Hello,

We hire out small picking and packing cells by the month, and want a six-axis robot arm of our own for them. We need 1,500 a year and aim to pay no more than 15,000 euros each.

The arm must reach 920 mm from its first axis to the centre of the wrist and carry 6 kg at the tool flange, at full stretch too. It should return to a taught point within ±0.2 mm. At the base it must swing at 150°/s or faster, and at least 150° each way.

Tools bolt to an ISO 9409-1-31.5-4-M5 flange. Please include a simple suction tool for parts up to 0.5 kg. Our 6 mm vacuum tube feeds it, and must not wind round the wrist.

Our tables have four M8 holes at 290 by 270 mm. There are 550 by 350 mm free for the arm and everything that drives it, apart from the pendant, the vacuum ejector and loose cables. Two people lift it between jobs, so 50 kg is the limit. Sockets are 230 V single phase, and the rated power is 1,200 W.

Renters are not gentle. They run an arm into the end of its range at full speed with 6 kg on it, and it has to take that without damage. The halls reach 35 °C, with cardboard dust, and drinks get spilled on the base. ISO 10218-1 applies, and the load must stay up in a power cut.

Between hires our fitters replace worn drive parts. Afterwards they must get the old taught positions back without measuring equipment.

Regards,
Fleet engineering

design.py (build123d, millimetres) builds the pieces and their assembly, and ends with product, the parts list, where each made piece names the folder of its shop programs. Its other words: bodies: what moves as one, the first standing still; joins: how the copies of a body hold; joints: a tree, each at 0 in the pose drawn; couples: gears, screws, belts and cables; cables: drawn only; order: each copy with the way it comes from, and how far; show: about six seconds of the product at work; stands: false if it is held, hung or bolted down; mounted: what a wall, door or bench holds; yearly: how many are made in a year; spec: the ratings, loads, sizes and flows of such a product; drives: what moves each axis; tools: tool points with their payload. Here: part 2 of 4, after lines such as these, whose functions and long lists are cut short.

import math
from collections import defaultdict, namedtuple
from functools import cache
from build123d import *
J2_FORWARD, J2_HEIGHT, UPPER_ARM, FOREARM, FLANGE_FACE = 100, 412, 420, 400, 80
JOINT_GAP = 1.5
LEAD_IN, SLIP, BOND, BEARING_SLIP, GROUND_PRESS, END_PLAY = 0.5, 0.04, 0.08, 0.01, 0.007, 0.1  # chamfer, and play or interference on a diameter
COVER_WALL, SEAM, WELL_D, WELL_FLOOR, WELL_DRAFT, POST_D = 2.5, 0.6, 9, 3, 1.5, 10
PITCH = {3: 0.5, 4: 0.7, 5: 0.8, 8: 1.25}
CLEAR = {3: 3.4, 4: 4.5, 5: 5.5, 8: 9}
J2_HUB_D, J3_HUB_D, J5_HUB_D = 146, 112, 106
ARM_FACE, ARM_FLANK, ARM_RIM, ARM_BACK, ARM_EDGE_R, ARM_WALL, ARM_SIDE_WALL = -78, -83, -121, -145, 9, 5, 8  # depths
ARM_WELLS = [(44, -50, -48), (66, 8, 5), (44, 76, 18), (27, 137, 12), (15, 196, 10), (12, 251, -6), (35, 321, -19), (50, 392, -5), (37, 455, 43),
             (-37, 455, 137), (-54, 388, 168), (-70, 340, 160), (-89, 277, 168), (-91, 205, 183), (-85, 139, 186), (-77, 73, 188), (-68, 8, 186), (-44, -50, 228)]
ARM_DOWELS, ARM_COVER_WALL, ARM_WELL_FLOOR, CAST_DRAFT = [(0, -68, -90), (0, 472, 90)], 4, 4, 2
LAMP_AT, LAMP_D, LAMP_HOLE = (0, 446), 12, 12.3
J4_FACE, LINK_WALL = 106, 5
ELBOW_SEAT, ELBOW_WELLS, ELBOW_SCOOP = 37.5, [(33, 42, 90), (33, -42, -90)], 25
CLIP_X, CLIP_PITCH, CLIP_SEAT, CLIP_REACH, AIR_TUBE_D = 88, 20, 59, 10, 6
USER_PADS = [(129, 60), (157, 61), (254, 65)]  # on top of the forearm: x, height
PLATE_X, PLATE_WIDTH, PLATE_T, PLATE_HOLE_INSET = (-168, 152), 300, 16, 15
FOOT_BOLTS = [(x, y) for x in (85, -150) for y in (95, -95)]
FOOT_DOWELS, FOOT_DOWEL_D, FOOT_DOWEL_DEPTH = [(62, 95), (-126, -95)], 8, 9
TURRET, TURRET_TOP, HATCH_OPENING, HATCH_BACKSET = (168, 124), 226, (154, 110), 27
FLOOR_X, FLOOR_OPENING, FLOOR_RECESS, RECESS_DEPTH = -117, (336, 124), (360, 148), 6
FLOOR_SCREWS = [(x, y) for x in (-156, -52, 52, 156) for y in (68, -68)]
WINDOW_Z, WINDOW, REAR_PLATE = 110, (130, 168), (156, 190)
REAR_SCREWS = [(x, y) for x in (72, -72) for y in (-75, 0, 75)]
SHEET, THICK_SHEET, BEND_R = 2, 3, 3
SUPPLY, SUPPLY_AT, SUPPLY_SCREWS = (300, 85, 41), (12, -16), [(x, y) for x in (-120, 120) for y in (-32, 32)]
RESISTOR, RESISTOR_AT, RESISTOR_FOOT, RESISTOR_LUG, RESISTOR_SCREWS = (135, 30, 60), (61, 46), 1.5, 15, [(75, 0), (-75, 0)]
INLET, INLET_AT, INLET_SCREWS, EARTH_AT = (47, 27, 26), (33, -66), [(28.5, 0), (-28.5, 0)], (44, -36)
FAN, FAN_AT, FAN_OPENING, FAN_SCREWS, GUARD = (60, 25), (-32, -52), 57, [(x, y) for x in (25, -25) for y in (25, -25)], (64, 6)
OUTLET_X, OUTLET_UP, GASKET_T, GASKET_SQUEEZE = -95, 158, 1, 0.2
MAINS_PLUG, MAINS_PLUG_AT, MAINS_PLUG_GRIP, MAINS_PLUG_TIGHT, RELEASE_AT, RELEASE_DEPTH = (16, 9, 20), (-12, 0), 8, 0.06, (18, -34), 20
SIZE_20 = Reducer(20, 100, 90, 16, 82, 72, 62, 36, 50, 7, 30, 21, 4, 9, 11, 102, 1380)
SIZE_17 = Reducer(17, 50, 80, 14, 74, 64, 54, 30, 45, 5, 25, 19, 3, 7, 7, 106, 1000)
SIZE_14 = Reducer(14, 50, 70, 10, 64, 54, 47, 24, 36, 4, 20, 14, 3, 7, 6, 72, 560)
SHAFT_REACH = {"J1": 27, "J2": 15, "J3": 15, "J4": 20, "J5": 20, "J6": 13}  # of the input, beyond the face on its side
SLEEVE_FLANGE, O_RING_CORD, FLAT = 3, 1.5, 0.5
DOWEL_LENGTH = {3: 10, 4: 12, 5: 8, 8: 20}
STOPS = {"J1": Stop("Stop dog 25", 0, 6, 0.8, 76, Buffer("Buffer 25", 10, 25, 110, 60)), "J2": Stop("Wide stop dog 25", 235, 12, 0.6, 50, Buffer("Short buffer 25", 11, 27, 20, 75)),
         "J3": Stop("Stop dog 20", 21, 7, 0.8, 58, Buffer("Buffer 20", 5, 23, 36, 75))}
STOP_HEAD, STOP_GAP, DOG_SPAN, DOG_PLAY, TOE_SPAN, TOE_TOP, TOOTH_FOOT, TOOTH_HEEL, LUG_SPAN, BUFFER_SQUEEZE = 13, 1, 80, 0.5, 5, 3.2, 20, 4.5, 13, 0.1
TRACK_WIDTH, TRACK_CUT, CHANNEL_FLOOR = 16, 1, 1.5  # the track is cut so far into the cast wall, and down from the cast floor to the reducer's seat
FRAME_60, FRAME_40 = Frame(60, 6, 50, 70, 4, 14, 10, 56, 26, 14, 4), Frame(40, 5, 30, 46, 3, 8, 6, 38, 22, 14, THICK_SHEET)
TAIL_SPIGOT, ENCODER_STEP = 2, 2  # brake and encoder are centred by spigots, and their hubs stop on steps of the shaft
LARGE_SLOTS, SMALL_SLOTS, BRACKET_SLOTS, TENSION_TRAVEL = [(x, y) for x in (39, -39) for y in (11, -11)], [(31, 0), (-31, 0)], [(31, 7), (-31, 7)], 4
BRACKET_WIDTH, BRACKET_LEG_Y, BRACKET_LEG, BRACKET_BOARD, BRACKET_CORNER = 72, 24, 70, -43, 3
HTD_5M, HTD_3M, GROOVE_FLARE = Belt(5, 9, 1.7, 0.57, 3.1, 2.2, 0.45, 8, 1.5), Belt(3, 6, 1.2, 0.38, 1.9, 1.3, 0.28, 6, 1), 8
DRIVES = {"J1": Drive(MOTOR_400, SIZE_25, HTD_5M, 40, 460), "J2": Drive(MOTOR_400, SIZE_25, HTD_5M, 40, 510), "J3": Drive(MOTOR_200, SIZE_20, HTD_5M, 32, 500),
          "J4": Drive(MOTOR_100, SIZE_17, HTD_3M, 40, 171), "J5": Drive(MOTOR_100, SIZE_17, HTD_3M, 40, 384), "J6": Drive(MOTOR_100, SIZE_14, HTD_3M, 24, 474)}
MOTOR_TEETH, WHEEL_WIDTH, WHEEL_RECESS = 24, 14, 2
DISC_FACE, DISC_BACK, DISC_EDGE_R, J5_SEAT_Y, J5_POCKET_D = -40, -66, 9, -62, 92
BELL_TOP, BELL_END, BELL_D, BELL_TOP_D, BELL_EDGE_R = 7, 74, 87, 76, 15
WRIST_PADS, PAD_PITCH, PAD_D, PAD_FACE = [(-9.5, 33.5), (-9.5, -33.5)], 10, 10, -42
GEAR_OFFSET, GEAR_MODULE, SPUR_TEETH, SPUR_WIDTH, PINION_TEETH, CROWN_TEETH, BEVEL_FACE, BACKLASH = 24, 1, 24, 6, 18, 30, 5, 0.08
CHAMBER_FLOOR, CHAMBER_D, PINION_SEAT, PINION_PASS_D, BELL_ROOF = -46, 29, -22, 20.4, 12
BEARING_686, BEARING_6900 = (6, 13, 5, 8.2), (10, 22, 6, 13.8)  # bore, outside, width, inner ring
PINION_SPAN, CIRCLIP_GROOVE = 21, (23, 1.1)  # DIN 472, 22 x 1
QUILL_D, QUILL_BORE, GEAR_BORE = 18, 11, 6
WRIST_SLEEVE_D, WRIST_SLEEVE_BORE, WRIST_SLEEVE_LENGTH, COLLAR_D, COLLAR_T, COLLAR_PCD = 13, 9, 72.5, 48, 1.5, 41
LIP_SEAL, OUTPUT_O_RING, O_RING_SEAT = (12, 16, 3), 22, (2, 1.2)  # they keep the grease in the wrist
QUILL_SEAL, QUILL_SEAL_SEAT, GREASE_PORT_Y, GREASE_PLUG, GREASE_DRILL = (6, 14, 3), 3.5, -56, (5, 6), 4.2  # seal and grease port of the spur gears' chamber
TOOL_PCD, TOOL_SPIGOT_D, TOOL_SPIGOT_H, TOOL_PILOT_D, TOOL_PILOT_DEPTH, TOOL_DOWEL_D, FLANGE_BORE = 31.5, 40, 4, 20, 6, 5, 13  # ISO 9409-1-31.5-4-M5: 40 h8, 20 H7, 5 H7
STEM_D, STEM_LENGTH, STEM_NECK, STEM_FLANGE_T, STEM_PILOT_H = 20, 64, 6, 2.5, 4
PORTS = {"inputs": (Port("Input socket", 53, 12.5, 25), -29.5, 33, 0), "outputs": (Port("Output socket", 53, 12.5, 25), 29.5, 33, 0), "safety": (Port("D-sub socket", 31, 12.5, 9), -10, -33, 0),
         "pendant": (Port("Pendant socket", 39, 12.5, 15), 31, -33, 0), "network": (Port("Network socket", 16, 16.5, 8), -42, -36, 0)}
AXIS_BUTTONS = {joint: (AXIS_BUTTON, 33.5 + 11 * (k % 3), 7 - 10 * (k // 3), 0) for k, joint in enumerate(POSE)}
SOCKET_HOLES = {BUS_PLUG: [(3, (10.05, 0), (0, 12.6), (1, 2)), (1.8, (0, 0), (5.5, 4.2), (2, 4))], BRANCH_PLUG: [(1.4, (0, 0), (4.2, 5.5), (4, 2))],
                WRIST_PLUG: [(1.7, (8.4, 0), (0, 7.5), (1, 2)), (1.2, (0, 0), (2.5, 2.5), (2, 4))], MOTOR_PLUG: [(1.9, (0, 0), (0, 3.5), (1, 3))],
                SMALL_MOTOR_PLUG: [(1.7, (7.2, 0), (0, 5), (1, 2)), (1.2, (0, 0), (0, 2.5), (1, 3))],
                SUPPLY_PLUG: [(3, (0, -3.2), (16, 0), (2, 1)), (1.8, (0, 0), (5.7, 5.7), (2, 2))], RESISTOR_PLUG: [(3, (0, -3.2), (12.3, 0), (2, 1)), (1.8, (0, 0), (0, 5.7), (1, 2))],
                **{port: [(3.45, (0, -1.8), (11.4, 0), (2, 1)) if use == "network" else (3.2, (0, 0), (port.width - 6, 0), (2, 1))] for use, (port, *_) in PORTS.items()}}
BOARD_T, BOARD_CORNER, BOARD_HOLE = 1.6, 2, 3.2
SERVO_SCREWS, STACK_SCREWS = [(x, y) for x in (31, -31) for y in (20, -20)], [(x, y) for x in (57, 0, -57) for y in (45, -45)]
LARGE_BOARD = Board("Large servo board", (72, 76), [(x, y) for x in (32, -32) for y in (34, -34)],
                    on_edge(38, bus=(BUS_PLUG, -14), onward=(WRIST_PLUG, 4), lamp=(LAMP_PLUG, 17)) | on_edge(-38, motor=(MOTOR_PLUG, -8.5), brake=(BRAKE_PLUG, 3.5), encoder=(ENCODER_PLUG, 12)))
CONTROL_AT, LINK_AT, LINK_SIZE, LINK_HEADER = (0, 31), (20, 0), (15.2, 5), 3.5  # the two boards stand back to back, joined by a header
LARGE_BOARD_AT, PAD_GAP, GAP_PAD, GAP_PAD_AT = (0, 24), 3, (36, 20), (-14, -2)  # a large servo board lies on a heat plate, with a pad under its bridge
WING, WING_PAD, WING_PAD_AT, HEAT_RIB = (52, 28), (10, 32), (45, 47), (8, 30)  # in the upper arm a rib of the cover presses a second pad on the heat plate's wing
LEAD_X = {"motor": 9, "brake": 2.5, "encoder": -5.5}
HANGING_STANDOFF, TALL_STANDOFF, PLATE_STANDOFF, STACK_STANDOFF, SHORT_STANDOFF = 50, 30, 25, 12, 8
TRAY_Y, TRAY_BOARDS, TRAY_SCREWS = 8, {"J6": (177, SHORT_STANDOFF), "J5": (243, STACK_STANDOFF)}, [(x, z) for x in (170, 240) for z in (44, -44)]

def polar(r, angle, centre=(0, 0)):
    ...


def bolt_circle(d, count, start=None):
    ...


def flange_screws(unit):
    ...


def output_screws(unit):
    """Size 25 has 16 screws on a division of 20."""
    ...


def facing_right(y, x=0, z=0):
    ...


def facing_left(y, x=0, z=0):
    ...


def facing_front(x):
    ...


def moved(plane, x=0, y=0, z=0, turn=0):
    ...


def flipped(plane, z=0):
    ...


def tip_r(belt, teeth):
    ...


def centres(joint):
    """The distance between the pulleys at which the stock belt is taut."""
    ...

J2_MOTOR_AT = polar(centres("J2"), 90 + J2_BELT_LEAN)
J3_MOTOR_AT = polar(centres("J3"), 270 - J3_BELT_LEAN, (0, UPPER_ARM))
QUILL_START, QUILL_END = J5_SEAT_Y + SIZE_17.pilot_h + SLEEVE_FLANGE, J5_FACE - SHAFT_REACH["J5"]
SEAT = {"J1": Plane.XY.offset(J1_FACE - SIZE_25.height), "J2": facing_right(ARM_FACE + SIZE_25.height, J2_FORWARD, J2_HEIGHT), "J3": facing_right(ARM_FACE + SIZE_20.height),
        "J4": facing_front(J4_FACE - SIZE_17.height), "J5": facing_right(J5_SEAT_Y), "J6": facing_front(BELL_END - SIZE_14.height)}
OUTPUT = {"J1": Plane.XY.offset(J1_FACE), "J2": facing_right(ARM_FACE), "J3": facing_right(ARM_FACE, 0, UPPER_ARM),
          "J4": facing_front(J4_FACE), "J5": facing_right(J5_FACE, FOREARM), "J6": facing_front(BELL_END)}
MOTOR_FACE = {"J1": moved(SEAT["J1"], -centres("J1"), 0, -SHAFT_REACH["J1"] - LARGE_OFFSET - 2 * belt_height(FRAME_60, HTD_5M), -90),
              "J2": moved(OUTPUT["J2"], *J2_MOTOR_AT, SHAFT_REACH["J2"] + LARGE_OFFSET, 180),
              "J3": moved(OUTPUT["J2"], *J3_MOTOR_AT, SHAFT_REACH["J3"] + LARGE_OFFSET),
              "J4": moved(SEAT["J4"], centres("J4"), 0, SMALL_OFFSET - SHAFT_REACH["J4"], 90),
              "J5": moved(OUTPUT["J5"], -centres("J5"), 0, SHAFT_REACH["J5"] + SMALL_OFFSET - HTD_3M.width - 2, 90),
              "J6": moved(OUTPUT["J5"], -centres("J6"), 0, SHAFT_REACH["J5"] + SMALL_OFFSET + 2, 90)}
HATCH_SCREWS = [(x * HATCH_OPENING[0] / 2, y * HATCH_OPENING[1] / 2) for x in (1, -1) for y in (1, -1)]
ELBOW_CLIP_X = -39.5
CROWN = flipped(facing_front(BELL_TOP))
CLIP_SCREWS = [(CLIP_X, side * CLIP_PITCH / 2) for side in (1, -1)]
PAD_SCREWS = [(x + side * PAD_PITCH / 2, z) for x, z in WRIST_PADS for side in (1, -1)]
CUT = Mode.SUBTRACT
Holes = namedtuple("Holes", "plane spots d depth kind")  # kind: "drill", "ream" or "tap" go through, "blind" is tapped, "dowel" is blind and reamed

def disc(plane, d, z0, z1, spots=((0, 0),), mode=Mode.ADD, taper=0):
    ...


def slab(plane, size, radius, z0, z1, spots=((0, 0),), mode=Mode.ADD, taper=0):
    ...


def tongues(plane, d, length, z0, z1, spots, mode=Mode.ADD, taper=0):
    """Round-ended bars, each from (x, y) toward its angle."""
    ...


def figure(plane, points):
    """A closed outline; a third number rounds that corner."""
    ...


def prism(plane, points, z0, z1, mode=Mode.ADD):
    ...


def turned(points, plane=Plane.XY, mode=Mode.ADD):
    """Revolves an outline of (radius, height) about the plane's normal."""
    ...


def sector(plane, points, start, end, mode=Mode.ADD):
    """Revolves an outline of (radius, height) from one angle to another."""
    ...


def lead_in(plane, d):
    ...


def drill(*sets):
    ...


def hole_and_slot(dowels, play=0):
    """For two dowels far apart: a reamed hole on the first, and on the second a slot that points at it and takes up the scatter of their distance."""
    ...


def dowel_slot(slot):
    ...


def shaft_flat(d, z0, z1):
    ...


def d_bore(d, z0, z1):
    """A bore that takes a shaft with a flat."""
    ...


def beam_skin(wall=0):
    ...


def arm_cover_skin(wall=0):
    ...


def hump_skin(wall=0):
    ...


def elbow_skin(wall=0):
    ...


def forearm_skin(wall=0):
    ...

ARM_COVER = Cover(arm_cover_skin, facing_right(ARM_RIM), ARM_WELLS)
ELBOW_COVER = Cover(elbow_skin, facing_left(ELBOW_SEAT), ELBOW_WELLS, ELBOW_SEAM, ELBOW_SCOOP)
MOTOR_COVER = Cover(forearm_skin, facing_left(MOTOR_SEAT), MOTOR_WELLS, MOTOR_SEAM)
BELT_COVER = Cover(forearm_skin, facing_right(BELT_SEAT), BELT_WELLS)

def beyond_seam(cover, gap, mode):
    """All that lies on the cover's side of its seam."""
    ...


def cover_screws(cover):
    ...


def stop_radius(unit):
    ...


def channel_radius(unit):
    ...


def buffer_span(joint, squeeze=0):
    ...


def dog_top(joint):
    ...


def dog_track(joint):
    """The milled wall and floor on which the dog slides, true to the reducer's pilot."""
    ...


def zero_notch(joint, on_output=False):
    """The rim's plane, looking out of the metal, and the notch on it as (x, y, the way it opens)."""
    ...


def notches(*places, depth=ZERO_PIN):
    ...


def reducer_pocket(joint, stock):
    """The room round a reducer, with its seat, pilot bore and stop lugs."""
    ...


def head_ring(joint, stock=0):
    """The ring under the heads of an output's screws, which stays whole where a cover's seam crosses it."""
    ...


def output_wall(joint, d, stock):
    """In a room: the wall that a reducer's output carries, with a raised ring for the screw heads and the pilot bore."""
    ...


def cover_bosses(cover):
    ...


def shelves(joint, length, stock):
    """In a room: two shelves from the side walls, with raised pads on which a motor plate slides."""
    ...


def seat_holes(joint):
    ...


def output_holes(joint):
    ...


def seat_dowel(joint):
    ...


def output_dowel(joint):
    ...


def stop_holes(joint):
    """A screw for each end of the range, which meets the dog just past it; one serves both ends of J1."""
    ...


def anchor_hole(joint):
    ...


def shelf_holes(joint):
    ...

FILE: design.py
def arm_outside(stock=0):
    with BuildPart() as part:
        add(beam_skin())
        add(hump_skin())
        for joint, d in (("J2", J2_HUB_D - 4), ("J3", J3_HUB_D - 2)):
            disc(OUTPUT[joint], d, 14, -stock, taper=2)
    return part.part


def arm_room(stock=0):
    with BuildPart() as part:
        add(beam_skin(ARM_WALL))
        add(hump_skin(ARM_WALL))
        tongues(ARM_COVER.seat, POST_D + 1, 25, -15, 8, ARM_WELLS + ARM_DOWELS, CUT)
        for joint in ("J2", "J3"):
            shelves(joint, 35, stock)
            output_wall(joint, 0, stock)
    return part.part


RIM_DOWELS = Holes(ARM_COVER.seat, [spot[:2] for spot in ARM_DOWELS], 4, DOWEL_LENGTH[4] / 2, "dowel")
ARM_HOLES = {"hubs": [holes(j) for j in ("J2", "J3") for holes in (output_holes, output_dowel, stop_holes)], "cover": [cover_screws(ARM_COVER), RIM_DOWELS],
             "floor": [holes(j) for j in ("J2", "J3") for holes in (shelf_holes, anchor_hole)]}


def make_upper_arm():
    with BuildPart() as part:
        add(arm_outside())
        add(arm_room(), mode=CUT)
        beyond_seam(ARM_COVER, 0, CUT)
        for joint in ("J2", "J3"):
            lead_in(flipped(OUTPUT[joint]), DRIVES[joint].reducer.pilot_d)
            notches(zero_notch(joint, True))
        drill(*sum(ARM_HOLES.values(), []))
    return part.part


COVER_RIM = flipped(ARM_COVER.seat)
COVER_HOLE, COVER_SLOT = hole_and_slot(Holes(COVER_RIM, [(x, -z) for x, z in RIM_DOWELS.spots], RIM_DOWELS.d + 0.05, RIM_DOWELS.depth + 1, "dowel"))
ARM_COVER_HOLES = {"rim": [COVER_HOLE, Holes(COVER_RIM, [(x, -z) for x, z, _ in ARM_WELLS], CLEAR[4], ARM_WELL_FLOOR, "drill")],
                   "lamp": [Holes(facing_right(ARM_BACK), [LAMP_AT], LAMP_HOLE, ARM_COVER_WALL + 1, "drill")]}
HEAT_RIBS = [(x + WING_PAD_AT[0], z + side * WING_PAD_AT[1]) for (x, z), side in ((J2_MOTOR_AT, -1), (J3_MOTOR_AT, 1))]
RIB_TIP = MOTOR_FACE["J2"].origin.Y - FRAME_60.plate_t - PLATE_STANDOFF - THICK_SHEET - PAD_GAP + 0.2


def arm_cover_outside(stock=0):
    with BuildPart() as part:
        add(arm_cover_skin())
        beyond_seam(ARM_COVER, -stock, Mode.INTERSECT)
        tongues(ARM_COVER.seat, WELL_D, 25, ARM_WELL_FLOOR, 40, ARM_WELLS, CUT, -CAST_DRAFT)
    return part.part


def arm_cover_room():
    with BuildPart() as part:
        add(arm_cover_skin(ARM_COVER_WALL))
        for d, spots in ((WELL_D + 2 * ARM_COVER_WALL - 1, ARM_WELLS), (POST_D, ARM_DOWELS)):
            tongues(ARM_COVER.seat, d, 25, -5, 40, spots, CUT, -CAST_DRAFT)
    return part.part


def heat_ribs():
    slab(facing_right(RIB_TIP), HEAT_RIB, 2, 0, RIB_TIP - ARM_BACK - ARM_COVER_WALL / 2, HEAT_RIBS, taper=-CAST_DRAFT)


def make_arm_cover():
    with BuildPart() as part:
        add(arm_cover_outside())
        add(arm_cover_room(), mode=CUT)
        heat_ribs()
        drill(*sum(ARM_COVER_HOLES.values(), []))
        dowel_slot(COVER_SLOT)
    return part.part


J4_POSTS = flipped(MOTOR_FACE["J4"], THICK_SHEET)
ELBOW_HOLES = {"J3": [seat_holes("J3"), seat_dowel("J3")], "clip": [Holes(SEAT["J3"], [(ELBOW_CLIP_X, 0)], 3, SIZE_20.seat_wall, "tap")],
               "J4": [seat_holes("J4"), seat_dowel("J4")], "rear": [Holes(J4_POSTS, [(x, -y) for x, y in BRACKET_SLOTS], 4, 10, "blind")],
               "cover": [cover_screws(ELBOW_COVER), Holes(facing_left(CLIP_SEAT), CLIP_SCREWS, 4, 8.5, "tap")]}


def elbow_outside(stock=0):
    with BuildPart() as part:
        add(elbow_skin())
        disc(moved(SEAT["J3"], turn=20), J3_HUB_D, -8, SIZE_20.height - JOINT_GAP + stock)
        tongues(facing_left(CLIP_SEAT), POST_D, CLIP_PITCH, -5, stock, [(CLIP_X, -CLIP_PITCH / 2, 90)])
    return part.part


def elbow_room(stock=0):
    with BuildPart() as part:
        add(elbow_skin(LINK_WALL))
        disc(SEAT["J3"], 3 * J3_HUB_D, -SIZE_20.seat_wall, 50, mode=CUT)
        disc(SEAT["J4"], 200, -SIZE_17.seat_wall, 50, mode=CUT)
        tongues(SEAT["J3"], 12, 36, -12, 9, [(SEAT["J4"].origin.X - SIZE_17.seat_wall - 6, -18, 90)])
        disc(J4_POSTS, POST_D + 1, stock, -30, ELBOW_HOLES["rear"][0].spots, CUT)
        tongues(ELBOW_COVER.seat, POST_D + 1, 25, -17, 4, ELBOW_WELLS, CUT)
        add([reducer_pocket("J3", stock), reducer_pocket("J4", stock)])
    return part.part


def make_elbow():
    with BuildPart() as part:
        add(elbow_outside())
        add(elbow_room(), mode=CUT)
        beyond_seam(ELBOW_COVER, 0, CUT)
        disc(ELBOW_COVER.seat, POST_D, -14, 0, cover_screws(ELBOW_COVER).spots)
        for joint in ("J3", "J4"):
            lead_in(SEAT[joint], DRIVES[joint].reducer.pilot_d)
            notches(zero_notch(joint))
        dog_track("J3")
        drill(*sum(ELBOW_HOLES.values(), []))
    return part.part


def forearm_outside(stock=0):
    with BuildPart() as part:
        add(forearm_skin())
        disc(facing_left(DISC_BACK - JOINT_GAP, FOREARM), J5_HUB_D, -22, stock)
        for x, height in USER_PADS:
            slab(Plane.XY, (10, 26), 4, 54, height, [(x, 0)], taper=4)
    return part.part


def forearm_room(stock=0):
    with BuildPart() as part:
        add(forearm_skin(LINK_WALL))
        cover_bosses(MOTOR_COVER)
        cover_bosses(BELT_COVER)
        tongues(facing_left(TRAY_Y), POST_D + 1, 25, -10, -1, [(x, z, math.copysign(90, z)) for x, z in TRAY_SCREWS], CUT)
        disc(facing_left(TRAY_Y), POST_D, -2, stock, TRAY_SCREWS, CUT)
        for joint in ("J5", "J6"):
            shelves(joint, 45, stock)
        output_wall("J4", 200, stock)
        output_wall("J5", J5_HUB_D + 2, stock)
        turned([(0, -stock), (SIZE_17.out_d / 2, -stock), (SIZE_17.out_d / 2, 1), (J5_POCKET_D / 2, 1, 3), (J5_POCKET_D / 2, -30), (0, -30)], OUTPUT["J5"])
    return part.part


FOREARM_HOLES = {"J4": [output_holes("J4"), output_dowel("J4"), anchor_hole("J4")],
                 "left": [output_holes("J5"), output_dowel("J5"), cover_screws(MOTOR_COVER), Holes(facing_left(TRAY_Y), TRAY_SCREWS, 4, 10, "tap")],
                 "right": [cover_screws(BELT_COVER), shelf_holes("J5"), shelf_holes("J6")]}


def make_forearm():
    with BuildPart() as part:
        add(forearm_outside())
        add(forearm_room(), mode=CUT)
        beyond_seam(MOTOR_COVER, 0, CUT)
        beyond_seam(BELT_COVER, 0, CUT)
        head_ring("J4")
        for joint in ("J4", "J5"):
            lead_in(flipped(OUTPUT[joint]), SIZE_17.pilot_d)
            notches(zero_notch(joint, True))
        drill(*sum(FOREARM_HOLES.values(), []))
    return part.part


def wrist_outside(stock=0):
    with BuildPart() as part:
        turned([(0, BELL_TOP), (BELL_TOP_D / 2, BELL_TOP, BELL_EDGE_R), (BELL_D / 2, BELL_END - 4), (BELL_D / 2, BELL_END + stock), (0, BELL_END + stock)], Plane.YZ)
        turned([(0, DISC_BACK - stock), (J5_HUB_D / 2, DISC_BACK - stock), (J5_HUB_D / 2, DISC_FACE - 1, DISC_EDGE_R), (0, DISC_FACE + 2)], moved(facing_left(0), turn=180))
        tongues(facing_left(0), 32, 12, DISC_FACE - 12, -12, [(GEAR_OFFSET, 0, 0)])
    return part.part

GREASE_PORT = moved(facing_front(J5_HUB_D / 2), GREASE_PORT_Y)
WRIST_HOLES = {"J5": [seat_holes("J5"), seat_dowel("J5")], "J6": [seat_holes("J6"), seat_dowel("J6")], "pads": [Holes(facing_left(PAD_FACE), PAD_SCREWS, 4, 6, "blind")],
               "collar": [Holes(CROWN, bolt_circle(COLLAR_PCD, 4), 3, 6, "blind")],
               "grease": [Holes(GREASE_PORT, [(0, 0)], GREASE_PLUG[0], GREASE_PLUG[1] + 2, "blind"), Holes(GREASE_PORT, [(0, 0)], GREASE_DRILL, (J5_HUB_D - CHAMBER_D) / 2 - GEAR_OFFSET + 1, "drill")]}
PINION_AXIS, PINION_BORE = facing_right(0, GEAR_OFFSET), BEARING_6900[1] + BEARING_SLIP
CIRCLIP_SEAT = PINION_AXIS.offset(PINION_SPAN - PINION_SEAT)


def make_wrist():
    with BuildPart() as part:
        add(wrist_outside())
        # Seat of the J6 reducer, room of the bevel gears, and bore of the sleeve
        disc(SEAT["J6"], SIZE_14.pocket_d, 0, SIZE_14.height, mode=CUT)
        disc(Plane.YZ, SIZE_14.pilot_d, BELL_ROOF, BELL_END, mode=CUT)
        disc(Plane.YZ, WRIST_SLEEVE_D, 0, BELL_END, mode=CUT)
        disc(CROWN, WRIST_SLEEVE_D + 2 * O_RING_SEAT[0], 0, -O_RING_SEAT[1], mode=CUT)
        lead_in(SEAT["J6"], SIZE_14.pilot_d)
        # Seat of the J5 reducer, chamber of the spur gears, and bore of the pinion's bearings
        disc(SEAT["J5"], SIZE_17.d + 1, 0, J5_SEAT_Y - DISC_BACK, mode=CUT)
        disc(facing_right(CHAMBER_FLOOR), SIZE_17.pilot_d, 0, 30, mode=CUT)
        disc(PINION_AXIS, CHAMBER_D, -CHAMBER_FLOOR, -DISC_BACK, mode=CUT)
        disc(PINION_AXIS, PINION_BORE, -PINION_SEAT, -DISC_BACK, mode=CUT)
        disc(CIRCLIP_SEAT, CIRCLIP_GROOVE[0], 0, CIRCLIP_GROOVE[1], mode=CUT)
        disc(PINION_AXIS, PINION_PASS_D, 12, -DISC_BACK, mode=CUT)
        lead_in(SEAT["J5"], SIZE_17.pilot_d)
        lead_in(PINION_AXIS.offset(-CHAMBER_FLOOR), PINION_BORE)
        # Bare pads for the user's clips
        tongues(facing_left(PAD_FACE), PAD_D, PAD_PITCH, 0, 3, [(x - PAD_PITCH / 2, z, 0) for x, z in WRIST_PADS], CUT)
        notches(zero_notch("J5"), zero_notch("J6"))
        drill(*sum(WRIST_HOLES.values(), []))
    return part.part


def make_stop_dog(joint):
    unit, tooth = DRIVES[joint].reducer, STOPS[joint].tooth
    inner, outer, top, tip = unit.d / 2 + DOG_PLAY, unit.pocket_d / 2 + TRACK_CUT - DOG_PLAY, dog_top(joint), unit.height - STOP_GAP
    with BuildPart() as part:
        prism(Plane.YZ, both_sides([(TOOTH_FOOT / 2, top - TOOTH_HEEL), (TOOTH_FOOT / 2, top + 0.5), (tooth / 2, tip - 8.3, 1.5), (tooth / 2, tip, 1)]), stop_radius(unit) - 3.5, outer - 1.5)
        sector(Plane.XY, [(inner, 0), (outer, 0, 1), (outer, top), (inner, top)], -DOG_SPAN / 2 - TOE_SPAN, DOG_SPAN / 2 + TOE_SPAN)
        for side in (1, -1):
            sector(Plane.XY, [(inner - 1, TOE_TOP), (outer + 1, TOE_TOP), (outer + 1, tip), (inner - 1, tip)], side * DOG_SPAN / 2, side * 90, CUT)
    return part.part


# ---------------------------------------------------------------- plates

PLATE_BOLTS = [(x, side * (PLATE_WIDTH / 2 - PLATE_HOLE_INSET)) for x in (PLATE_X[0] + PLATE_HOLE_INSET, PLATE_X[1] - PLATE_HOLE_INSET) for side in (1, -1)]
PLATE_COUNTERBORE = (15, 9)
PLATE_HOLES = [Holes(Plane.XY, PLATE_BOLTS, CLEAR[8], PLATE_T, "drill"), Holes(Plane.XY, FOOT_BOLTS, 8, PLATE_T, "tap")]
PLATE_DOWELS = Holes(Plane.XY, FOOT_DOWELS, FOOT_DOWEL_D, DOWEL_LENGTH[FOOT_DOWEL_D] - FOOT_DOWEL_DEPTH + 1, "dowel")


def make_mounting_plate():
    with BuildPart() as part:
        slab(Plane.XY, (PLATE_X[1] - PLATE_X[0], PLATE_WIDTH), 0, -PLATE_T, 0, [(sum(PLATE_X) / 2, 0)])
        chamfer(part.edges().group_by(Axis.Z)[-1], 1)
        disc(Plane.XY, PLATE_COUNTERBORE[0], 0, -PLATE_COUNTERBORE[1], PLATE_BOLTS, CUT)
        drill(*PLATE_HOLES, PLATE_DOWELS)
    return part.part


def oblong(width, height, radius, at=(0, 0)):
    return [(at[0] + x * width / 2, at[1] + y * height / 2, radius) for x, y in ((1, 1), (-1, 1), (-1, -1), (1, -1))]


def both_sides(half):
    return half + [(-p[0], *p[1:]) for p in half[::-1]]


def around(centre, spots):
    return [(centre[0] + x, centre[1] + y) for x, y in spots]


# Sheet pieces: outline, windows, round holes (d, spots), slots along y (d, length, spots), tapped holes (d, spots)
Flat = namedtuple("Flat", "t outline windows holes slots taps")
BOTTOM_PLATE = Flat(THICK_SHEET, oblong(FLOOR_RECESS[0] - 2, FLOOR_RECESS[1] - 2, 12), [], [(CLEAR[4], FLOOR_SCREWS + around(SUPPLY_AT, SUPPLY_SCREWS))], [],
                    [(4, around(RESISTOR_AT, RESISTOR_SCREWS))])
# Air comes in low at the rear, passes supply, resistor and J1 drive, and leaves high in the side wall through level slats: 8 l/s carry 200 W at a rise of 21 K. The top is shut against drips
HATCH = Flat(SHEET, oblong(*TURRET, 8), [], [(CLEAR[4], HATCH_SCREWS)], [], [])
HATCH_GASKET = HATCH._replace(t=GASKET_T, windows=[oblong(*HATCH_OPENING, 18)])
CONNECTOR_PLATE = Flat(THICK_SHEET, oblong(*REAR_PLATE, 10),
                       [oblong(INLET[0] + 0.6, INLET[1] + 0.6, 1, INLET_AT)] + [oblong(port.width + 0.6, port.thick + 0.6, 1, *around(CONTROL_AT, [(x, y)])) for port, x, y, _ in PORTS.values()],
                       [(CLEAR[4], REAR_SCREWS + [EARTH_AT] + around(FAN_AT, FAN_SCREWS) + around(CONTROL_AT, [button[1:3] for button in AXIS_BUTTONS.values()])),
                        (LAMP_HOLE, [RELEASE_AT]), (FAN_OPENING, [FAN_AT])], [], [(3, around(INLET_AT, INLET_SCREWS) + around(CONTROL_AT, STACK_SCREWS))])
CLINCH_D, CLINCH_SPOTS = 4.2, around(LARGE_BOARD_AT, LARGE_BOARD.screws)
HEAT_PLATE = Flat(THICK_SHEET, [(38, -25.5, 4), (38, WING[1], 3), (*WING, 3), (WING[0], 64, 3), (-38, 64, 4), (-38, -25.5, 4)], [], [(CLEAR[3], SERVO_SCREWS), (CLINCH_D, CLINCH_SPOTS)], [], [])
LARGE_PLATE = Flat(FRAME_60.plate_t, both_sides([(34, -30, 4), (45, -17, 4), (45, 17, 4), (34, 30, 4)]), [], [(FRAME_60.pilot_d + 0.3, [(0, 0)])],
                   [(CLEAR[4], TENSION_TRAVEL, LARGE_SLOTS)], [(3, SERVO_SCREWS), (4, bolt_circle(FRAME_60.pcd, 4))])
SMALL_PLATE = Flat(THICK_SHEET, both_sides([(22, -21, 4), (37, -8, 4), (37, 8, 4), (22, 21, 4)]), [], [(FRAME_40.pilot_d + 0.3, [(0, 0)])],
                   [(CLEAR[4], TENSION_TRAVEL, SMALL_SLOTS)], [(3, bolt_circle(FRAME_40.pcd, 4))])
BRACKET_EDGE = [(20, -20.5, 4), (25, 1, 2), (BRACKET_WIDTH / 2, 1, 3)]
BRACKET_FACE = Flat(THICK_SHEET, both_sides(BRACKET_EDGE + [(BRACKET_WIDTH / 2, BRACKET_LEG_Y - BEND_R)]), [], SMALL_PLATE.holes,
                    [(CLEAR[4], TENSION_TRAVEL / 2, BRACKET_SLOTS)], SMALL_PLATE.taps)
TRAY = Flat(THICK_SHEET, [(x, side * z, 3) for side in (-1, 1) for x, z in ((151, 37), (160, 37), (164, 49), (176, 49), (180, 37), (230, 37), (234, 49), (246, 49), (250, 37), (268, 37))[::-side]],
            [oblong(44, 56, 6, (205, 0))], [(CLEAR[4], TRAY_SCREWS)], [], [(3, [(x + v, u) for x, _ in TRAY_BOARDS.values() for u, v in SERVO_SCREWS])])


def sheet(flat):
    prism(Plane.XY, flat.outline, 0, flat.t)
    for window in flat.windows:
        prism(Plane.XY, window, 0, flat.t, CUT)
    for d, spots in flat.holes + flat.taps:
        disc(Plane.XY, d, 0, flat.t, spots, CUT)
    for d, length, spots in flat.slots:
        tongues(Plane.XY, d, length, 0, flat.t, [(x, y - length / 2, 90) for x, y in spots], CUT)


def make_bottom_plate():
    with BuildPart() as part:
        sheet(BOTTOM_PLATE)
    return part.part


def make_hatch():
    with BuildPart() as part:
        sheet(HATCH)
    return part.part


def make_hatch_gasket():
    with BuildPart() as part:
        sheet(HATCH_GASKET)
    return part.part


def make_connector_plate():
    with BuildPart() as part:
        sheet(CONNECTOR_PLATE)
    return part.part


def make_large_motor_plate():
    with BuildPart() as part:
        sheet(LARGE_PLATE)
    return part.part


def make_small_motor_plate():
    with BuildPart() as part:
        sheet(SMALL_PLATE)
    return part.part


def make_heat_plate():
    with BuildPart() as part:
        sheet(HEAT_PLATE)
    return part.part


def make_board_tray():
    with BuildPart() as part:
        sheet(TRAY)
    return part.part


BRACKET_SIDE = facing_left(BRACKET_LEG_Y + THICK_SHEET, 0, BRACKET_BOARD)


def make_motor_bracket():
    with BuildPart() as part:
        sheet(BRACKET_FACE)
        with BuildSketch(facing_left(BRACKET_LEG_Y - BEND_R, 0, THICK_SHEET / 2)):
            Rectangle(BRACKET_WIDTH, THICK_SHEET)
        revolve(axis=Axis((0, BRACKET_LEG_Y - BEND_R, -BEND_R), (-1, 0, 0)), revolution_arc=90)
        slab(Plane.XY, (BRACKET_WIDTH, THICK_SHEET), 0, -BEND_R, -BRACKET_LEG, [(0, BRACKET_LEG_Y + THICK_SHEET / 2)])
        fillet(part.edges().filter_by(Axis.Y).group_by(Axis.Z)[0], BRACKET_CORNER)
        disc(BRACKET_SIDE, 3, 0, -THICK_SHEET, SERVO_SCREWS, CUT)
    return part.part


def make_board(board):
    with BuildPart() as part:
        slab(Plane.XY, board.size, BOARD_CORNER, 0, BOARD_T)
        disc(Plane.XY, BOARD_HOLE, 0, BOARD_T, board.screws, CUT)
        for kind, x, y, angle in board.plugs.values():
            for size, middle, pitches, counts in SOCKET_HOLES.get(kind, []):
                with BuildSketch(moved(Plane.XY, x, y, 0, angle)), Locations(middle), GridLocations(*pitches, *counts):
                    Circle(size / 2)
                extrude(amount=BOARD_T, mode=CUT)
    return part.part


# ---------------------------------------------------------------- turned pieces: the outside and the bore as steps of (diameter, top), from z = 0

Steps = namedtuple("Steps", "outside bore edge", defaults=((), 0.3))


def contour(steps, edge):
    """Steps as (radius, height), chamfered at both ends; a bore's edge is negative."""
    points = [(d / 2, z) for (d, top), (_, bottom) in zip(steps, [(0, 0), *steps]) for z in (bottom, top)]
    (r0, z0), (r1, z1) = points[0], points[-1]
    return [(r0 - edge, z0), (r0, z0 + abs(edge)), *points[1:-1], (r1, z1 - abs(edge)), (r1 - edge, z1)]


def stepped(steps):
    bore = contour(steps.bore, -steps.edge) if steps.bore else [(0, 0), (0, steps.outside[-1][1])]
    turned(contour(steps.outside, steps.edge) + bore[::-1], moved(Plane.XY, turn=185))


def set_screw_hole(hub_d, bore, z):
    return Holes(Plane((hub_d / 2, 0, z), x_dir=(0, 1, 0), z_dir=(1, 0, 0)), [(0, 0)], 4 if bore == FRAME_60.shaft_d else 3, (hub_d - bore) / 2 + 1, "tap")


def sleeve_screws(unit):
    return bolt_circle((unit.pilot_d + unit.shaft_d) / 2, 2, 90)


def sleeve_holes(unit):
    return Holes(flipped(Plane.XY), sleeve_screws(unit), CLEAR[3], SLEEVE_FLANGE, "drill")


def sleeve(joint):
    unit = DRIVES[joint].reducer
    length = SLEEVE_FLANGE + unit.pilot_h + unit.height + SHAFT_REACH[joint] + (WHEEL_WIDTH + 1 if unit.size >= 20 else 1)
    outside = unit.bore - (2.5 if unit.size >= 20 else 1.5)
    return Steps([(unit.pilot_d - 1, SLEEVE_FLANGE), (outside, length)], [(outside - 3, length)], LEAD_IN)


def make_cable_sleeve(joint):
    with BuildPart() as part:
        stepped(sleeve(joint))
        drill(sleeve_holes(DRIVES[joint].reducer))
    return part.part


# The wrist's bearings (2RS: sealed on both sides and greased for life; clearance C3) are pressed on ground journals, against shoulders; their outer rings slide in the seats, with end play
QUILL_LENGTH, QUILL_SEAT, QUILL_SEAT_DEPTH, COUNTERSINK_D = QUILL_START - QUILL_END, BEARING_686[1] + BEARING_SLIP, BEARING_686[2] + END_PLAY / 2, 6.8
QUILL = Steps([(SIZE_17.pilot_d - SLIP, SLEEVE_FLANGE), (QUILL_D, QUILL_LENGTH)],
              [(QUILL_SEAL[1], QUILL_SEAL_SEAT), (QUILL_SEAT, QUILL_SEAL_SEAT + QUILL_SEAT_DEPTH), (QUILL_BORE, QUILL_LENGTH - QUILL_SEAT_DEPTH), (QUILL_SEAT, QUILL_LENGTH)])
PINION_LENGTH, WRIST_BEARINGS = SPUR_WIDTH + 1 + PINION_SEAT - CHAMBER_FLOOR, (SPUR_WIDTH + 1 + QUILL_SEAL_SEAT, SPUR_WIDTH + 1 + QUILL_LENGTH - BEARING_686[2])
PINION_BEARINGS, WRIST_JOURNAL, PINION_JOURNAL = (PINION_LENGTH - PINION_SPAN, PINION_LENGTH - BEARING_6900[2]), BEARING_686[0] + GROUND_PRESS, BEARING_6900[0] + GROUND_PRESS
# The hardened gears drive by a flat, and are bonded on with retaining compound
WRIST_SHAFT = Steps([(GEAR_BORE - BOND, SPUR_WIDTH), (WRIST_JOURNAL, WRIST_BEARINGS[0] + BEARING_686[2]), (7.5, WRIST_BEARINGS[1]), (WRIST_JOURNAL, WRIST_BEARINGS[1] + BEARING_686[2]),
                     (GEAR_BORE - SLIP, SPUR_WIDTH + 18 + QUILL_LENGTH)])
PINION_SHAFT = Steps([(GEAR_BORE - BOND, SPUR_WIDTH), (BEARING_6900[0] - 1, PINION_BEARINGS[0]), (PINION_JOURNAL, PINION_BEARINGS[0] + BEARING_6900[2]), (13, PINION_BEARINGS[1]),
                      (PINION_JOURNAL, PINION_LENGTH), (GEAR_BORE - BOND, PINION_LENGTH + 10)])
WRIST_SLEEVE = Steps([(COLLAR_D, COLLAR_T), (WRIST_SLEEVE_D - SLIP, COLLAR_T + BELL_ROOF - BELL_TOP), (LIP_SEAL[0], WRIST_SLEEVE_LENGTH)], [(WRIST_SLEEVE_BORE, WRIST_SLEEVE_LENGTH)])
COLLAR_HOLES = Holes(flipped(Plane.XY), bolt_circle(COLLAR_PCD, 4), CLEAR[3], COLLAR_T, "drill")
FLANGE_LIP, FLANGE_WEB = 2, FLANGE_FACE - BELL_END
FLANGE_T, FLANGE_DISC = FLANGE_LIP + FLANGE_WEB + TOOL_SPIGOT_H, Plane.XY.offset(FLANGE_LIP + FLANGE_WEB)
TOOL_FLANGE = Steps([(SIZE_14.out_d + 4, FLANGE_LIP + 0.7), (BELL_D, FLANGE_LIP + FLANGE_WEB), (TOOL_SPIGOT_D - SLIP / 2, FLANGE_T)],
                    [(SIZE_14.out_d, FLANGE_LIP), (LIP_SEAL[1], FLANGE_LIP + LIP_SEAL[2]), (FLANGE_BORE, FLANGE_T - TOOL_PILOT_DEPTH), (TOOL_PILOT_D, FLANGE_T)], LEAD_IN)
FLANGE_COUNTERBORE, FLANGE_NOTCH = (6, 3.2), (FLANGE_DISC, zero_notch("J6")[1])
FLANGE_HOLES = [Holes(FLANGE_DISC, output_screws(SIZE_14), CLEAR[3], FLANGE_WEB, "drill"), Holes(FLANGE_DISC, [polar(SIZE_14.out_pcd / 2, 45)], SIZE_14.screw, FLANGE_WEB, "ream")]
TOOL_HOLES = [Holes(Plane.XY.offset(FLANGE_T), spots, d, FLANGE_T - FLANGE_LIP, kind) for spots, d, kind in ((bolt_circle(TOOL_PCD, 4), 5, "tap"), ([(TOOL_PCD / 2, 0)], TOOL_DOWEL_D, "ream"))]
STEM_END, STEM_THREAD = STEM_PILOT_H + STEM_LENGTH, 7
TOOL_STEM = Steps([(TOOL_PILOT_D - SLIP, STEM_PILOT_H), (TOOL_SPIGOT_D, STEM_PILOT_H + STEM_FLANGE_T), (STEM_D - 1, STEM_PILOT_H + STEM_NECK), (STEM_D, STEM_END)], [(5 - PITCH[5], STEM_END)], LEAD_IN)
STEM_HOLES = [Holes(flipped(Plane.XY, STEM_PILOT_H), spots, d, STEM_FLANGE_T, "drill") for spots, d in ((bolt_circle(TOOL_PCD, 4), CLEAR[5]), ([(TOOL_PCD / 2, 0)], TOOL_DOWEL_D + 0.2))]


def make_quill():
    with BuildPart() as part:
        stepped(QUILL)
        with Locations(flipped(Plane.XY)):
            with Locations(*sleeve_screws(SIZE_17)):
                CounterSinkHole(CLEAR[3] / 2, COUNTERSINK_D / 2, SLEEVE_FLANGE, 90)
    return part.part


def shaft_flats(steps):
    return [(0, steps.outside[0][1]), (steps.outside[-2][1], steps.outside[-1][1])]


def make_gear_shaft(steps):
    with BuildPart() as part:
        stepped(steps)
        for z0, z1 in shaft_flats(steps):
            shaft_flat(GEAR_BORE, z0, z1)
    return part.part


def make_wrist_sleeve():
    with BuildPart() as part:
        stepped(WRIST_SLEEVE)
        drill(COLLAR_HOLES)
    return part.part


def make_tool_flange():
    with BuildPart() as part:
        stepped(TOOL_FLANGE)
        disc(FLANGE_DISC, FLANGE_COUNTERBORE[0], 0, -FLANGE_COUNTERBORE[1], output_screws(SIZE_14), CUT)
        notches(FLANGE_NOTCH, depth=FLANGE_WEB)
        drill(*FLANGE_HOLES, *TOOL_HOLES)
    return part.part


def make_tool_stem():
    with BuildPart() as part:
        stepped(TOOL_STEM)
        disc(Plane.XY, 5, 0, STEM_THREAD, mode=CUT)
        disc(Plane.XY, 5, STEM_END, STEM_END - STEM_THREAD, mode=CUT)
        drill(*STEM_HOLES)
    return part.part


# ---------------------------------------------------------------- wrist gears

def tooth_gap(teeth):
    """One flank of the gap between involute teeth: (height over the pitch circle, half width), from the root out."""
    pitch_r, pressure = GEAR_MODULE * teeth / 2, math.radians(20)
    involute = lambda a: math.tan(a) - a
    flank = []
    for rise in (-1.25, -0.8, -0.4, 0, 0.4, 0.8, 1.3):
        r = pitch_r + rise * GEAR_MODULE
        half = (math.pi * GEAR_MODULE / 2 + BACKLASH) / (2 * pitch_r) - involute(pressure) + involute(math.acos(min(pitch_r * math.cos(pressure) / r, 1)))
        flank.append((r * math.cos(half) - pitch_r, r * math.sin(half) - 0.15 * (rise < -1)))
    return flank


def gap_face(teeth, place):
    left, right = ([Vector(place(rise, side * half)) for rise, half in tooth_gap(teeth)] for side in (1, -1))
    return Face(Wire([Edge.make_spline(left), Edge.make_line(left[-1], right[-1]), Edge.make_spline(right[::-1]), Edge.make_line(right[0], left[0])]))


def make_spur_gear():
    pitch_r = GEAR_MODULE * SPUR_TEETH / 2
    with BuildPart() as part:
        disc(Plane.XY, 2 * (pitch_r + GEAR_MODULE), 0, SPUR_WIDTH)
        with PolarLocations(0, SPUR_TEETH, 180 / SPUR_TEETH):
            add(Solid.extrude(gap_face(SPUR_TEETH, lambda rise, half: (pitch_r + rise, half, 0)), (0, 0, SPUR_WIDTH)), mode=CUT)
        d_bore(GEAR_BORE, 0, SPUR_WIDTH)
    return part.part


def bevel_wheel(teeth, mate, hub_d, back, clock=0):
    """A straight bevel gear whose cone has its apex at the origin, with a hub up to z = back."""
    cos, sin = polar(1, math.degrees(math.atan2(teeth, mate)))
    inner = 1 - BEVEL_FACE / (GEAR_MODULE * math.hypot(teeth, mate) / 2)
    at = lambda rise, scale: (scale * (GEAR_MODULE * teeth / 2 + rise * cos), scale * (GEAR_MODULE * mate / 2 - rise * sin))
    tip, heel, toe = at(GEAR_MODULE, 1), at(-1.6 * GEAR_MODULE, 1)[1] + 1, at(-1.6 * GEAR_MODULE, inner)
    turned([(0, toe[1]), toe, at(GEAR_MODULE, inner), tip, (tip[0], heel), (hub_d / 2, heel), (hub_d / 2, back), (0, back)])
    gap = Solid.make_loft([gap_face(teeth / cos, lambda rise, half: (at(rise, s)[0], s * half, at(rise, s)[1])).outer_wire() for s in (inner - 0.05, 1.35)], True)
    with PolarLocations(0, teeth, clock):
        add(gap, mode=CUT)


PINION_CLOCK = 180 / SPUR_TEETH


def make_bevel_pinion():
    with BuildPart() as part:
        bevel_wheel(PINION_TEETH, CROWN_TEETH, 13, -PINION_SEAT, 180 / PINION_TEETH - PINION_CLOCK)
        d_bore(GEAR_BORE, 0, -PINION_SEAT)
    return part.part


CROWN_SEAT = SEAT["J6"].origin.X - SHAFT_REACH["J6"] - GEAR_OFFSET
CROWN_BACK, CROWN_HUB_D = CROWN_SEAT + 8, 28
CROWN_SCREW = set_screw_hole(CROWN_HUB_D, SIZE_14.shaft_d, CROWN_SEAT + 4)


def bevel_gear_blank():
    with BuildPart() as part:
        bevel_wheel(CROWN_TEETH, PINION_TEETH, CROWN_HUB_D, CROWN_BACK)
        disc(Plane.XY, SIZE_14.bore, 0, CROWN_BACK, mode=CUT)
    return part.part


def make_bevel_gear():
    with BuildPart() as part:
        add(bevel_gear_blank())
        disc(Plane.XY, SIZE_14.shaft_d, CROWN_SEAT, CROWN_BACK, mode=CUT)
        drill(CROWN_SCREW)
    return part.part


# ---------------------------------------------------------------- bought parts, modelled simply to their sizes

RUN = 0.05  # running gap inside bought units


def flex_r(unit):
    return round(unit.size * 1.23, 1)


def o_ring_bore(unit):
    return unit.flange_pcd - 4 * unit.screw


def race(unit, gap):
    """The V of the cross-roller bearing."""
    r, z = unit.out_d / 2 - SLIP / 2 + gap, unit.flange_t / 2 + 1.5
    return [(r, z - 1.5), (r + 1.5, z), (r, z + 1.5)]


def reducer_taps(unit, z, way):
    return [Holes(Plane((0, 0, z), (1, 0, 0), (0, 0, way)), sleeve_screws(unit), 3, 6.5, "tap")] if unit is not SIZE_14 else []


def housing_taps(unit):
    return reducer_taps(unit, -unit.pilot_h, -1)


def output_taps(unit):
    return [Holes(Plane.XY.offset(unit.height), output_screws(unit), unit.screw, 3 * unit.screw, "tap")] + reducer_taps(unit, unit.height + unit.pilot_h, 1)


def input_end(joint):
    """Where a reducer's input ends, and the way it points."""
    return (DRIVES[joint].reducer.height + SHAFT_REACH[joint], 1) if joint in ("J2", "J3", "J5") else (-SHAFT_REACH[joint], -1)


def input_screws(unit):
    return bolt_circle((unit.shaft_d + unit.bore) / 2, 4)


def input_taps(joint):
    (z, way), unit = input_end(joint), DRIVES[joint].reducer
    return [Holes(Plane((0, 0, z), (1, 0, 0), (0, 0, way)), input_screws(unit), 3, 10, "tap")] if unit.size >= 20 else []


def make_flexspline(unit):
    """Flange, outer ring of the cross-roller bearing and hat-shaped flexspline."""
    shaft, groove, ring = unit.shaft_d / 2 + RUN, (o_ring_bore(unit) + O_RING_CORD) / 2, race(unit, RUN)
    with BuildPart() as part:
        turned([(shaft, -unit.pilot_h), (unit.pilot_d / 2 - LEAD_IN, -unit.pilot_h), ((unit.pilot_d - SLIP) / 2, LEAD_IN - unit.pilot_h), ((unit.pilot_d - SLIP) / 2, 0),
                (groove - 1, 0), (groove - 1, 1.2), (groove + 1, 1.2), (groove + 1, 0), (unit.d / 2, 0), (unit.d / 2, unit.flange_t), (ring[0][0], unit.flange_t), *ring[::-1],
                (ring[0][0], 3), (flex_r(unit), 3), (flex_r(unit), unit.height - 4), (flex_r(unit) - 0.6, unit.height - 4), (flex_r(unit) - 0.6, 3), (shaft, 3)])
        disc(Plane.XY, CLEAR[unit.screw], 0, unit.flange_t, flange_screws(unit), CUT)
        disc(Plane.XY, unit.screw + SLIP / 2, 0, DOWEL_LENGTH[unit.screw] / 2 + 1, [polar(unit.flange_pcd / 2, 90)], CUT)
        drill(*housing_taps(unit))
    return part.part


def make_circular_spline(unit):
    """Output: inner ring of the cross-roller bearing, circular spline and end cover."""
    shaft, ring, top = unit.shaft_d / 2 + RUN, race(unit, 0), unit.height + unit.pilot_h
    pilot = [((unit.pilot_d - SLIP) / 2, unit.height), ((unit.pilot_d - SLIP) / 2, top - LEAD_IN), (unit.pilot_d / 2 - LEAD_IN, top), (shaft, top)] if unit is not SIZE_14 else [(shaft, unit.height)]
    with BuildPart() as part:
        turned([(flex_r(unit) + RUN, 3 + RUN), (ring[0][0], 3 + RUN), *ring, (ring[0][0], unit.height), *pilot, (shaft, unit.height - 3), (flex_r(unit) + RUN, unit.height - 3)])
        disc(Plane.XY.offset(unit.height), unit.screw + SLIP / 2, 0, -DOWEL_LENGTH[unit.screw] / 2 - 1, [polar(unit.out_pcd / 2, 45)], CUT)
        if unit is SIZE_14:
            turned([p[:2] for p in oblong(O_RING_SEAT[0], 2 * O_RING_SEAT[1], 0, ((OUTPUT_O_RING + O_RING_CORD) / 2, unit.height))], mode=CUT)
        drill(*output_taps(unit))
    return part.part

def make_wave_generator(joint):
    (end, way), unit = input_end(joint), DRIVES[joint].reducer
    with BuildPart() as part:
        disc(Plane.XY, unit.shaft_d - SLIP, end, 1 - unit.pilot_h if way > 0 else unit.height - 0.5)
        disc(Plane.XY, unit.shaft_d + 4, 3 + RUN, unit.height - 3 - RUN)
        disc(Plane.XY, 2 * (flex_r(unit) - 0.6 - RUN), unit.height - 5, 0.6 * unit.height)
        disc(Plane.XY, unit.bore, -40, 70, mode=CUT)
        if unit.size < 20:
            shaft_flat(unit.shaft_d, end, end - way * (SHAFT_REACH[joint] - unit.pilot_h - 1))
        drill(*input_taps(joint))
    return part.part


def tail_screws(frame):
    return bolt_circle(frame.brake_d - 8, 2, 0)


def spigot_d(frame):
    return frame.brake_d - 15


def stator_taps(motor):
    return [Holes(flipped(Plane.XY, -motor.length), tail_screws(motor.frame), 3, 7, "tap")]


def lead_socket(frame, x, width, z0, z1):
    slab(Plane.XY, (width, 12), 1, z0, z1, [(x, frame.size / 2)])


def make_motor_stator(motor):
    frame = motor.frame
    with BuildPart() as part:
        slab(Plane.XY, (frame.size, frame.size), 0, -motor.length, -frame.flange_t)
        slab(moved(Plane.XY, turn=45), [frame.pcd - 2 * frame.screw - 0.5] * 2, 0, -motor.length, 0, mode=Mode.INTERSECT)
        slab(Plane.XY, (frame.size, frame.size), 3, -frame.flange_t, 0)
        disc(Plane.XY, frame.pilot_d, 0, 2.5)
        lead_socket(frame, LEAD_X["motor"], 8, 2 - motor.length, 16 - motor.length)
        disc(Plane.XY, frame.size / 2 + 1, 10 - motor.length, -10, mode=CUT)
        disc(Plane.XY, frame.shaft_d + 2 * RUN, -motor.length, 3, mode=CUT)
        disc(Plane.XY, CLEAR[frame.screw], -frame.flange_t, 0, bolt_circle(frame.pcd, 4), CUT)
        disc(Plane.XY, spigot_d(frame), -motor.length, TAIL_SPIGOT + 0.5 - motor.length, mode=CUT)
        drill(*stator_taps(motor))
    return part.part


def make_motor_rotor(motor):
    frame = motor.frame
    end = frame.plate_t + 1 + (LARGE_PULLEY if frame is FRAME_60 else SMALL_PULLEY).steps.bore[0][1]
    step, tail = -1 - motor.length - frame.brake_h, 4 - motor.length - frame.brake_h - frame.encoder_h
    with BuildPart() as part:
        disc(Plane.XY, frame.shaft_d - SLIP, -1 - motor.length, end)
        disc(Plane.XY, frame.size / 2, 10 + RUN - motor.length, -10 - RUN)
        shaft_flat(frame.shaft_d, frame.plate_t + 1, end)
        for d, z0, z1 in ((frame.tail_d, step, -1 - motor.length), (frame.tail_d - ENCODER_STEP, tail, step)):
            turned([(0, z0), (d / 2 - 0.3, z0), (d / 2, z0 + 0.3), (d / 2, z1), (0, z1)])
            shaft_flat(d, z0, z1)
    return part.part


def make_brake_magnet(frame):
    spigot, low, high = (spigot_d(frame) - SLIP) / 2, -frame.brake_h - TAIL_SPIGOT, TAIL_SPIGOT
    with BuildPart() as part:
        disc(Plane.XY, frame.brake_d, 0, -frame.brake_h)
        turned([(0, low), (spigot - LEAD_IN, low), (spigot, low + LEAD_IN), (spigot, high - LEAD_IN), (spigot - LEAD_IN, high), (0, high)])
        lead_socket(frame, LEAD_X["brake"], 4, -2, -10)
        disc(Plane.XY, spigot_d(frame), -3, -8, mode=CUT)
        disc(Plane.XY, frame.tail_d + 7, low, high, mode=CUT)
        disc(Plane.XY, CLEAR[3], 0, -frame.brake_h, tail_screws(frame), CUT)
    return part.part


def make_brake_disc(frame):
    with BuildPart() as part:
        disc(Plane.XY, spigot_d(frame) - 2, -3.15, -7.85)
        disc(Plane.XY, frame.tail_d + 6, -1, -13)
        d_bore(frame.tail_d + SLIP, -13, 0)
    return part.part


def make_encoder_head(frame):
    with BuildPart() as part:
        disc(Plane.XY, frame.brake_d, 0, -frame.encoder_h)
        lead_socket(frame, LEAD_X["encoder"], 7, -2, -10)
        disc(Plane.XY, spigot_d(frame), 0, 3 - frame.encoder_h, mode=CUT)
        disc(Plane.XY, CLEAR[3], 0, -frame.encoder_h, tail_screws(frame), CUT)
    return part.part


def make_encoder_disc(frame):
    with BuildPart() as part:
        disc(Plane.XY, spigot_d(frame) - 1, -7, -8.5)
        disc(Plane.XY, frame.tail_d + 5, -1, -7)
        d_bore(frame.tail_d - ENCODER_STEP + SLIP, -9, 0)
    return part.part


Pulley = namedtuple("Pulley", "steps belt teeth span holes")


def core_d(belt, teeth):
    return 2 * (tip_r(belt, teeth) - belt.groove_depth) - 0.5


def flanged_pulley(belt, bore, hub_d):
    flange, low = round(2 * tip_r(belt, MOTOR_TEETH)) + 5, belt.hub_h + belt.rim_t
    high = low + belt.width + 2
    steps = Steps([(hub_d, belt.hub_h), (flange, low), (core_d(belt, MOTOR_TEETH), high), (flange, high + belt.rim_t)], [(bore, high + belt.rim_t)])
    return Pulley(steps, belt, MOTOR_TEETH, (low, high), set_screw_hole(hub_d, bore, belt.hub_h / 2))


def wheel(joint):
    _, unit, belt, teeth, _ = DRIVES[joint]
    steps = Steps([(core_d(belt, teeth), WHEEL_WIDTH)], [(unit.shaft_d, WHEEL_RECESS), (unit.bore - 1, WHEEL_WIDTH)])
    return Pulley(steps, belt, teeth, (0, WHEEL_WIDTH), Holes(Plane.XY.offset(WHEEL_WIDTH), input_screws(unit), CLEAR[3], WHEEL_WIDTH - WHEEL_RECESS, "drill"))


LARGE_PULLEY, SMALL_PULLEY, J6_PULLEY = flanged_pulley(HTD_5M, FRAME_60.shaft_d, 28), flanged_pulley(HTD_3M, FRAME_40.shaft_d, 18), flanged_pulley(HTD_3M, GEAR_BORE, 16)
SHOULDER_PULLEY, ELBOW_PULLEY = wheel("J2"), wheel("J3")
FOREARM_PULLEY = Pulley(Steps([(34, HTD_3M.hub_h), (core_d(HTD_3M, DRIVES["J4"].teeth), WHEEL_WIDTH)], [(SIZE_17.shaft_d, WHEEL_WIDTH)]), HTD_3M, DRIVES["J4"].teeth,
                        (HTD_3M.hub_h, WHEEL_WIDTH), set_screw_hole(34, SIZE_17.shaft_d, HTD_3M.hub_h / 2))


def make_pulley(pulley):
    """The HTD groove has a round bottom, flared flanks and rounded tips."""
    steps, belt, teeth, (low, high), holes = pulley
    tip, r = tip_r(belt, teeth), belt.groove_d / 2
    corner = (r * math.tan(math.radians(45 - GROOVE_FLARE / 2)) + 0.02, tip - belt.groove_depth)
    groove = figure(Plane.XY, both_sides([(*corner, r), polar(belt.groove_depth + 1, 90 - GROOVE_FLARE, corner)]))
    with BuildPart() as part:
        stepped(steps)
        with BuildSketch(Plane.XY.offset(low)) as ring:
            Circle(tip)
            with PolarLocations(0, teeth):
                add(groove, mode=CUT)
            fillet(ring.vertices().filter_by(lambda v: math.hypot(v.X, v.Y) > tip - 0.01), belt.tip_round)
            Circle(core_d(belt, teeth) / 2 - 1, mode=CUT)
        extrude(ring.sketch, high - low)
        drill(holes)
    return part.part


def make_belt(joint):
    """The belt's back, lying on the tips of both pulleys; its teeth are left off."""
    _, _, belt, teeth, _ = DRIVES[joint]
    small, large, far = tip_r(belt, MOTOR_TEETH), tip_r(belt, teeth), (0, centres(joint))
    lean = math.degrees(math.asin((large - small) / far[1]))
    with BuildPart() as part:
        with BuildSketch():
            for grow, mode in ((belt.back, Mode.ADD), (0, CUT)):
                with BuildLine():
                    low = CenterArc((0, 0), small + grow, 180 + lean, 180 - 2 * lean)
                    high = CenterArc(far, large + grow, -lean, 180 + 2 * lean)
                    Line(low @ 1, high @ 0)
                    Line(high @ 1, low @ 0)
                make_face(mode=mode)
        extrude(amount=belt.width / 2, both=True)
    return part.part


def make_ring(bore, outside, height):
    with BuildPart() as part:
        disc(Plane.XY, outside, 0, height)
        disc(Plane.XY, bore, 0, height, mode=CUT)
    return part.part


def raceway(bearing, gap):
    r, width = bearing[3] / 2 + gap, bearing[2]
    return [(r, 0), (r, width / 2 - 1), (r + 0.4, width / 2), (r, width / 2 + 1), (r, width)]


def make_inner_ring(bearing):
    with BuildPart() as part:
        turned([(bearing[0] / 2, 0), *raceway(bearing, 0), (bearing[0] / 2, bearing[2])])
    return part.part


def make_outer_ring(bearing):
    with BuildPart() as part:
        turned([(bearing[1] / 2, 0), (bearing[1] / 2, bearing[2]), *raceway(bearing, RUN / 2)[::-1]])
    return part.part


def make_o_ring(bore):
    with BuildPart() as part:
        Torus((bore + O_RING_CORD) / 2, O_RING_CORD / 2)
    return part.part


def make_lip_seal(bore, outside, width):
    """Its lip faces the grease, and is spread by the shaft."""
    shaft, outer = bore / 2, outside / 2 + 0.05
    with BuildPart() as part:
        turned([(outer - 0.8, 0), (outer, 0), (outer, width), (shaft + 0.3, width), (shaft - 0.2, 0.8), (shaft + 0.4, 0.3), (shaft + 0.8, width - 1), (outer - 0.8, width - 1)])
    return part.part


def make_buffer(joint):
    """A strip, bent to lie in the channel round the reducer."""
    (_, thick, height, *_), unit, half = STOPS[joint].buffer, DRIVES[joint].reducer, buffer_span(joint) / 2
    with BuildPart() as part:
        sector(Plane.XY, oblong(thick, height, 1, (channel_radius(unit), height / 2)), -half, half)
    return part.part


def make_dowel(d):
    with BuildPart() as part:
        stepped(Steps([(d, DOWEL_LENGTH[d])], edge=LEAD_IN))
    return part.part


def hexagon(across, z0, z1, mode=Mode.ADD):
    with BuildSketch(Plane.XY.offset(z0)) as outline:
        RegularPolygon(across / 2, 6, major_radius=False)
    extrude(outline.sketch, z1 - z0, mode=mode)


def shank(d, length):
    return [(0, -length), (0.38 * d, -length), (d / 2, 0.12 * d - length)]


def make_cap_screw(d, length):
    head, key = {3: (5.5, 2.5), 4: (7, 3), 5: (8.5, 4), 8: (13, 6)}[d]
    with BuildPart() as part:
        turned(shank(d, length) + [(d / 2, 0), (head / 2, 0), (head / 2, 0.9 * d), (0.45 * head, d), (0, d)])
        hexagon(key, d, 0.45 * d, CUT)
    return part.part


def make_button_screw(d, length):
    with BuildPart() as part:
        turned(shank(d, length) + [(d / 2, 0), (0.95 * d, 0), (0.95 * d, 0.09 * d), (0.62 * d, 0.55 * d, 0.45 * d), (0, 0.55 * d)])
        hexagon(d / 2 + 0.5, 0.55 * d, 0.15 * d, CUT)
    return part.part
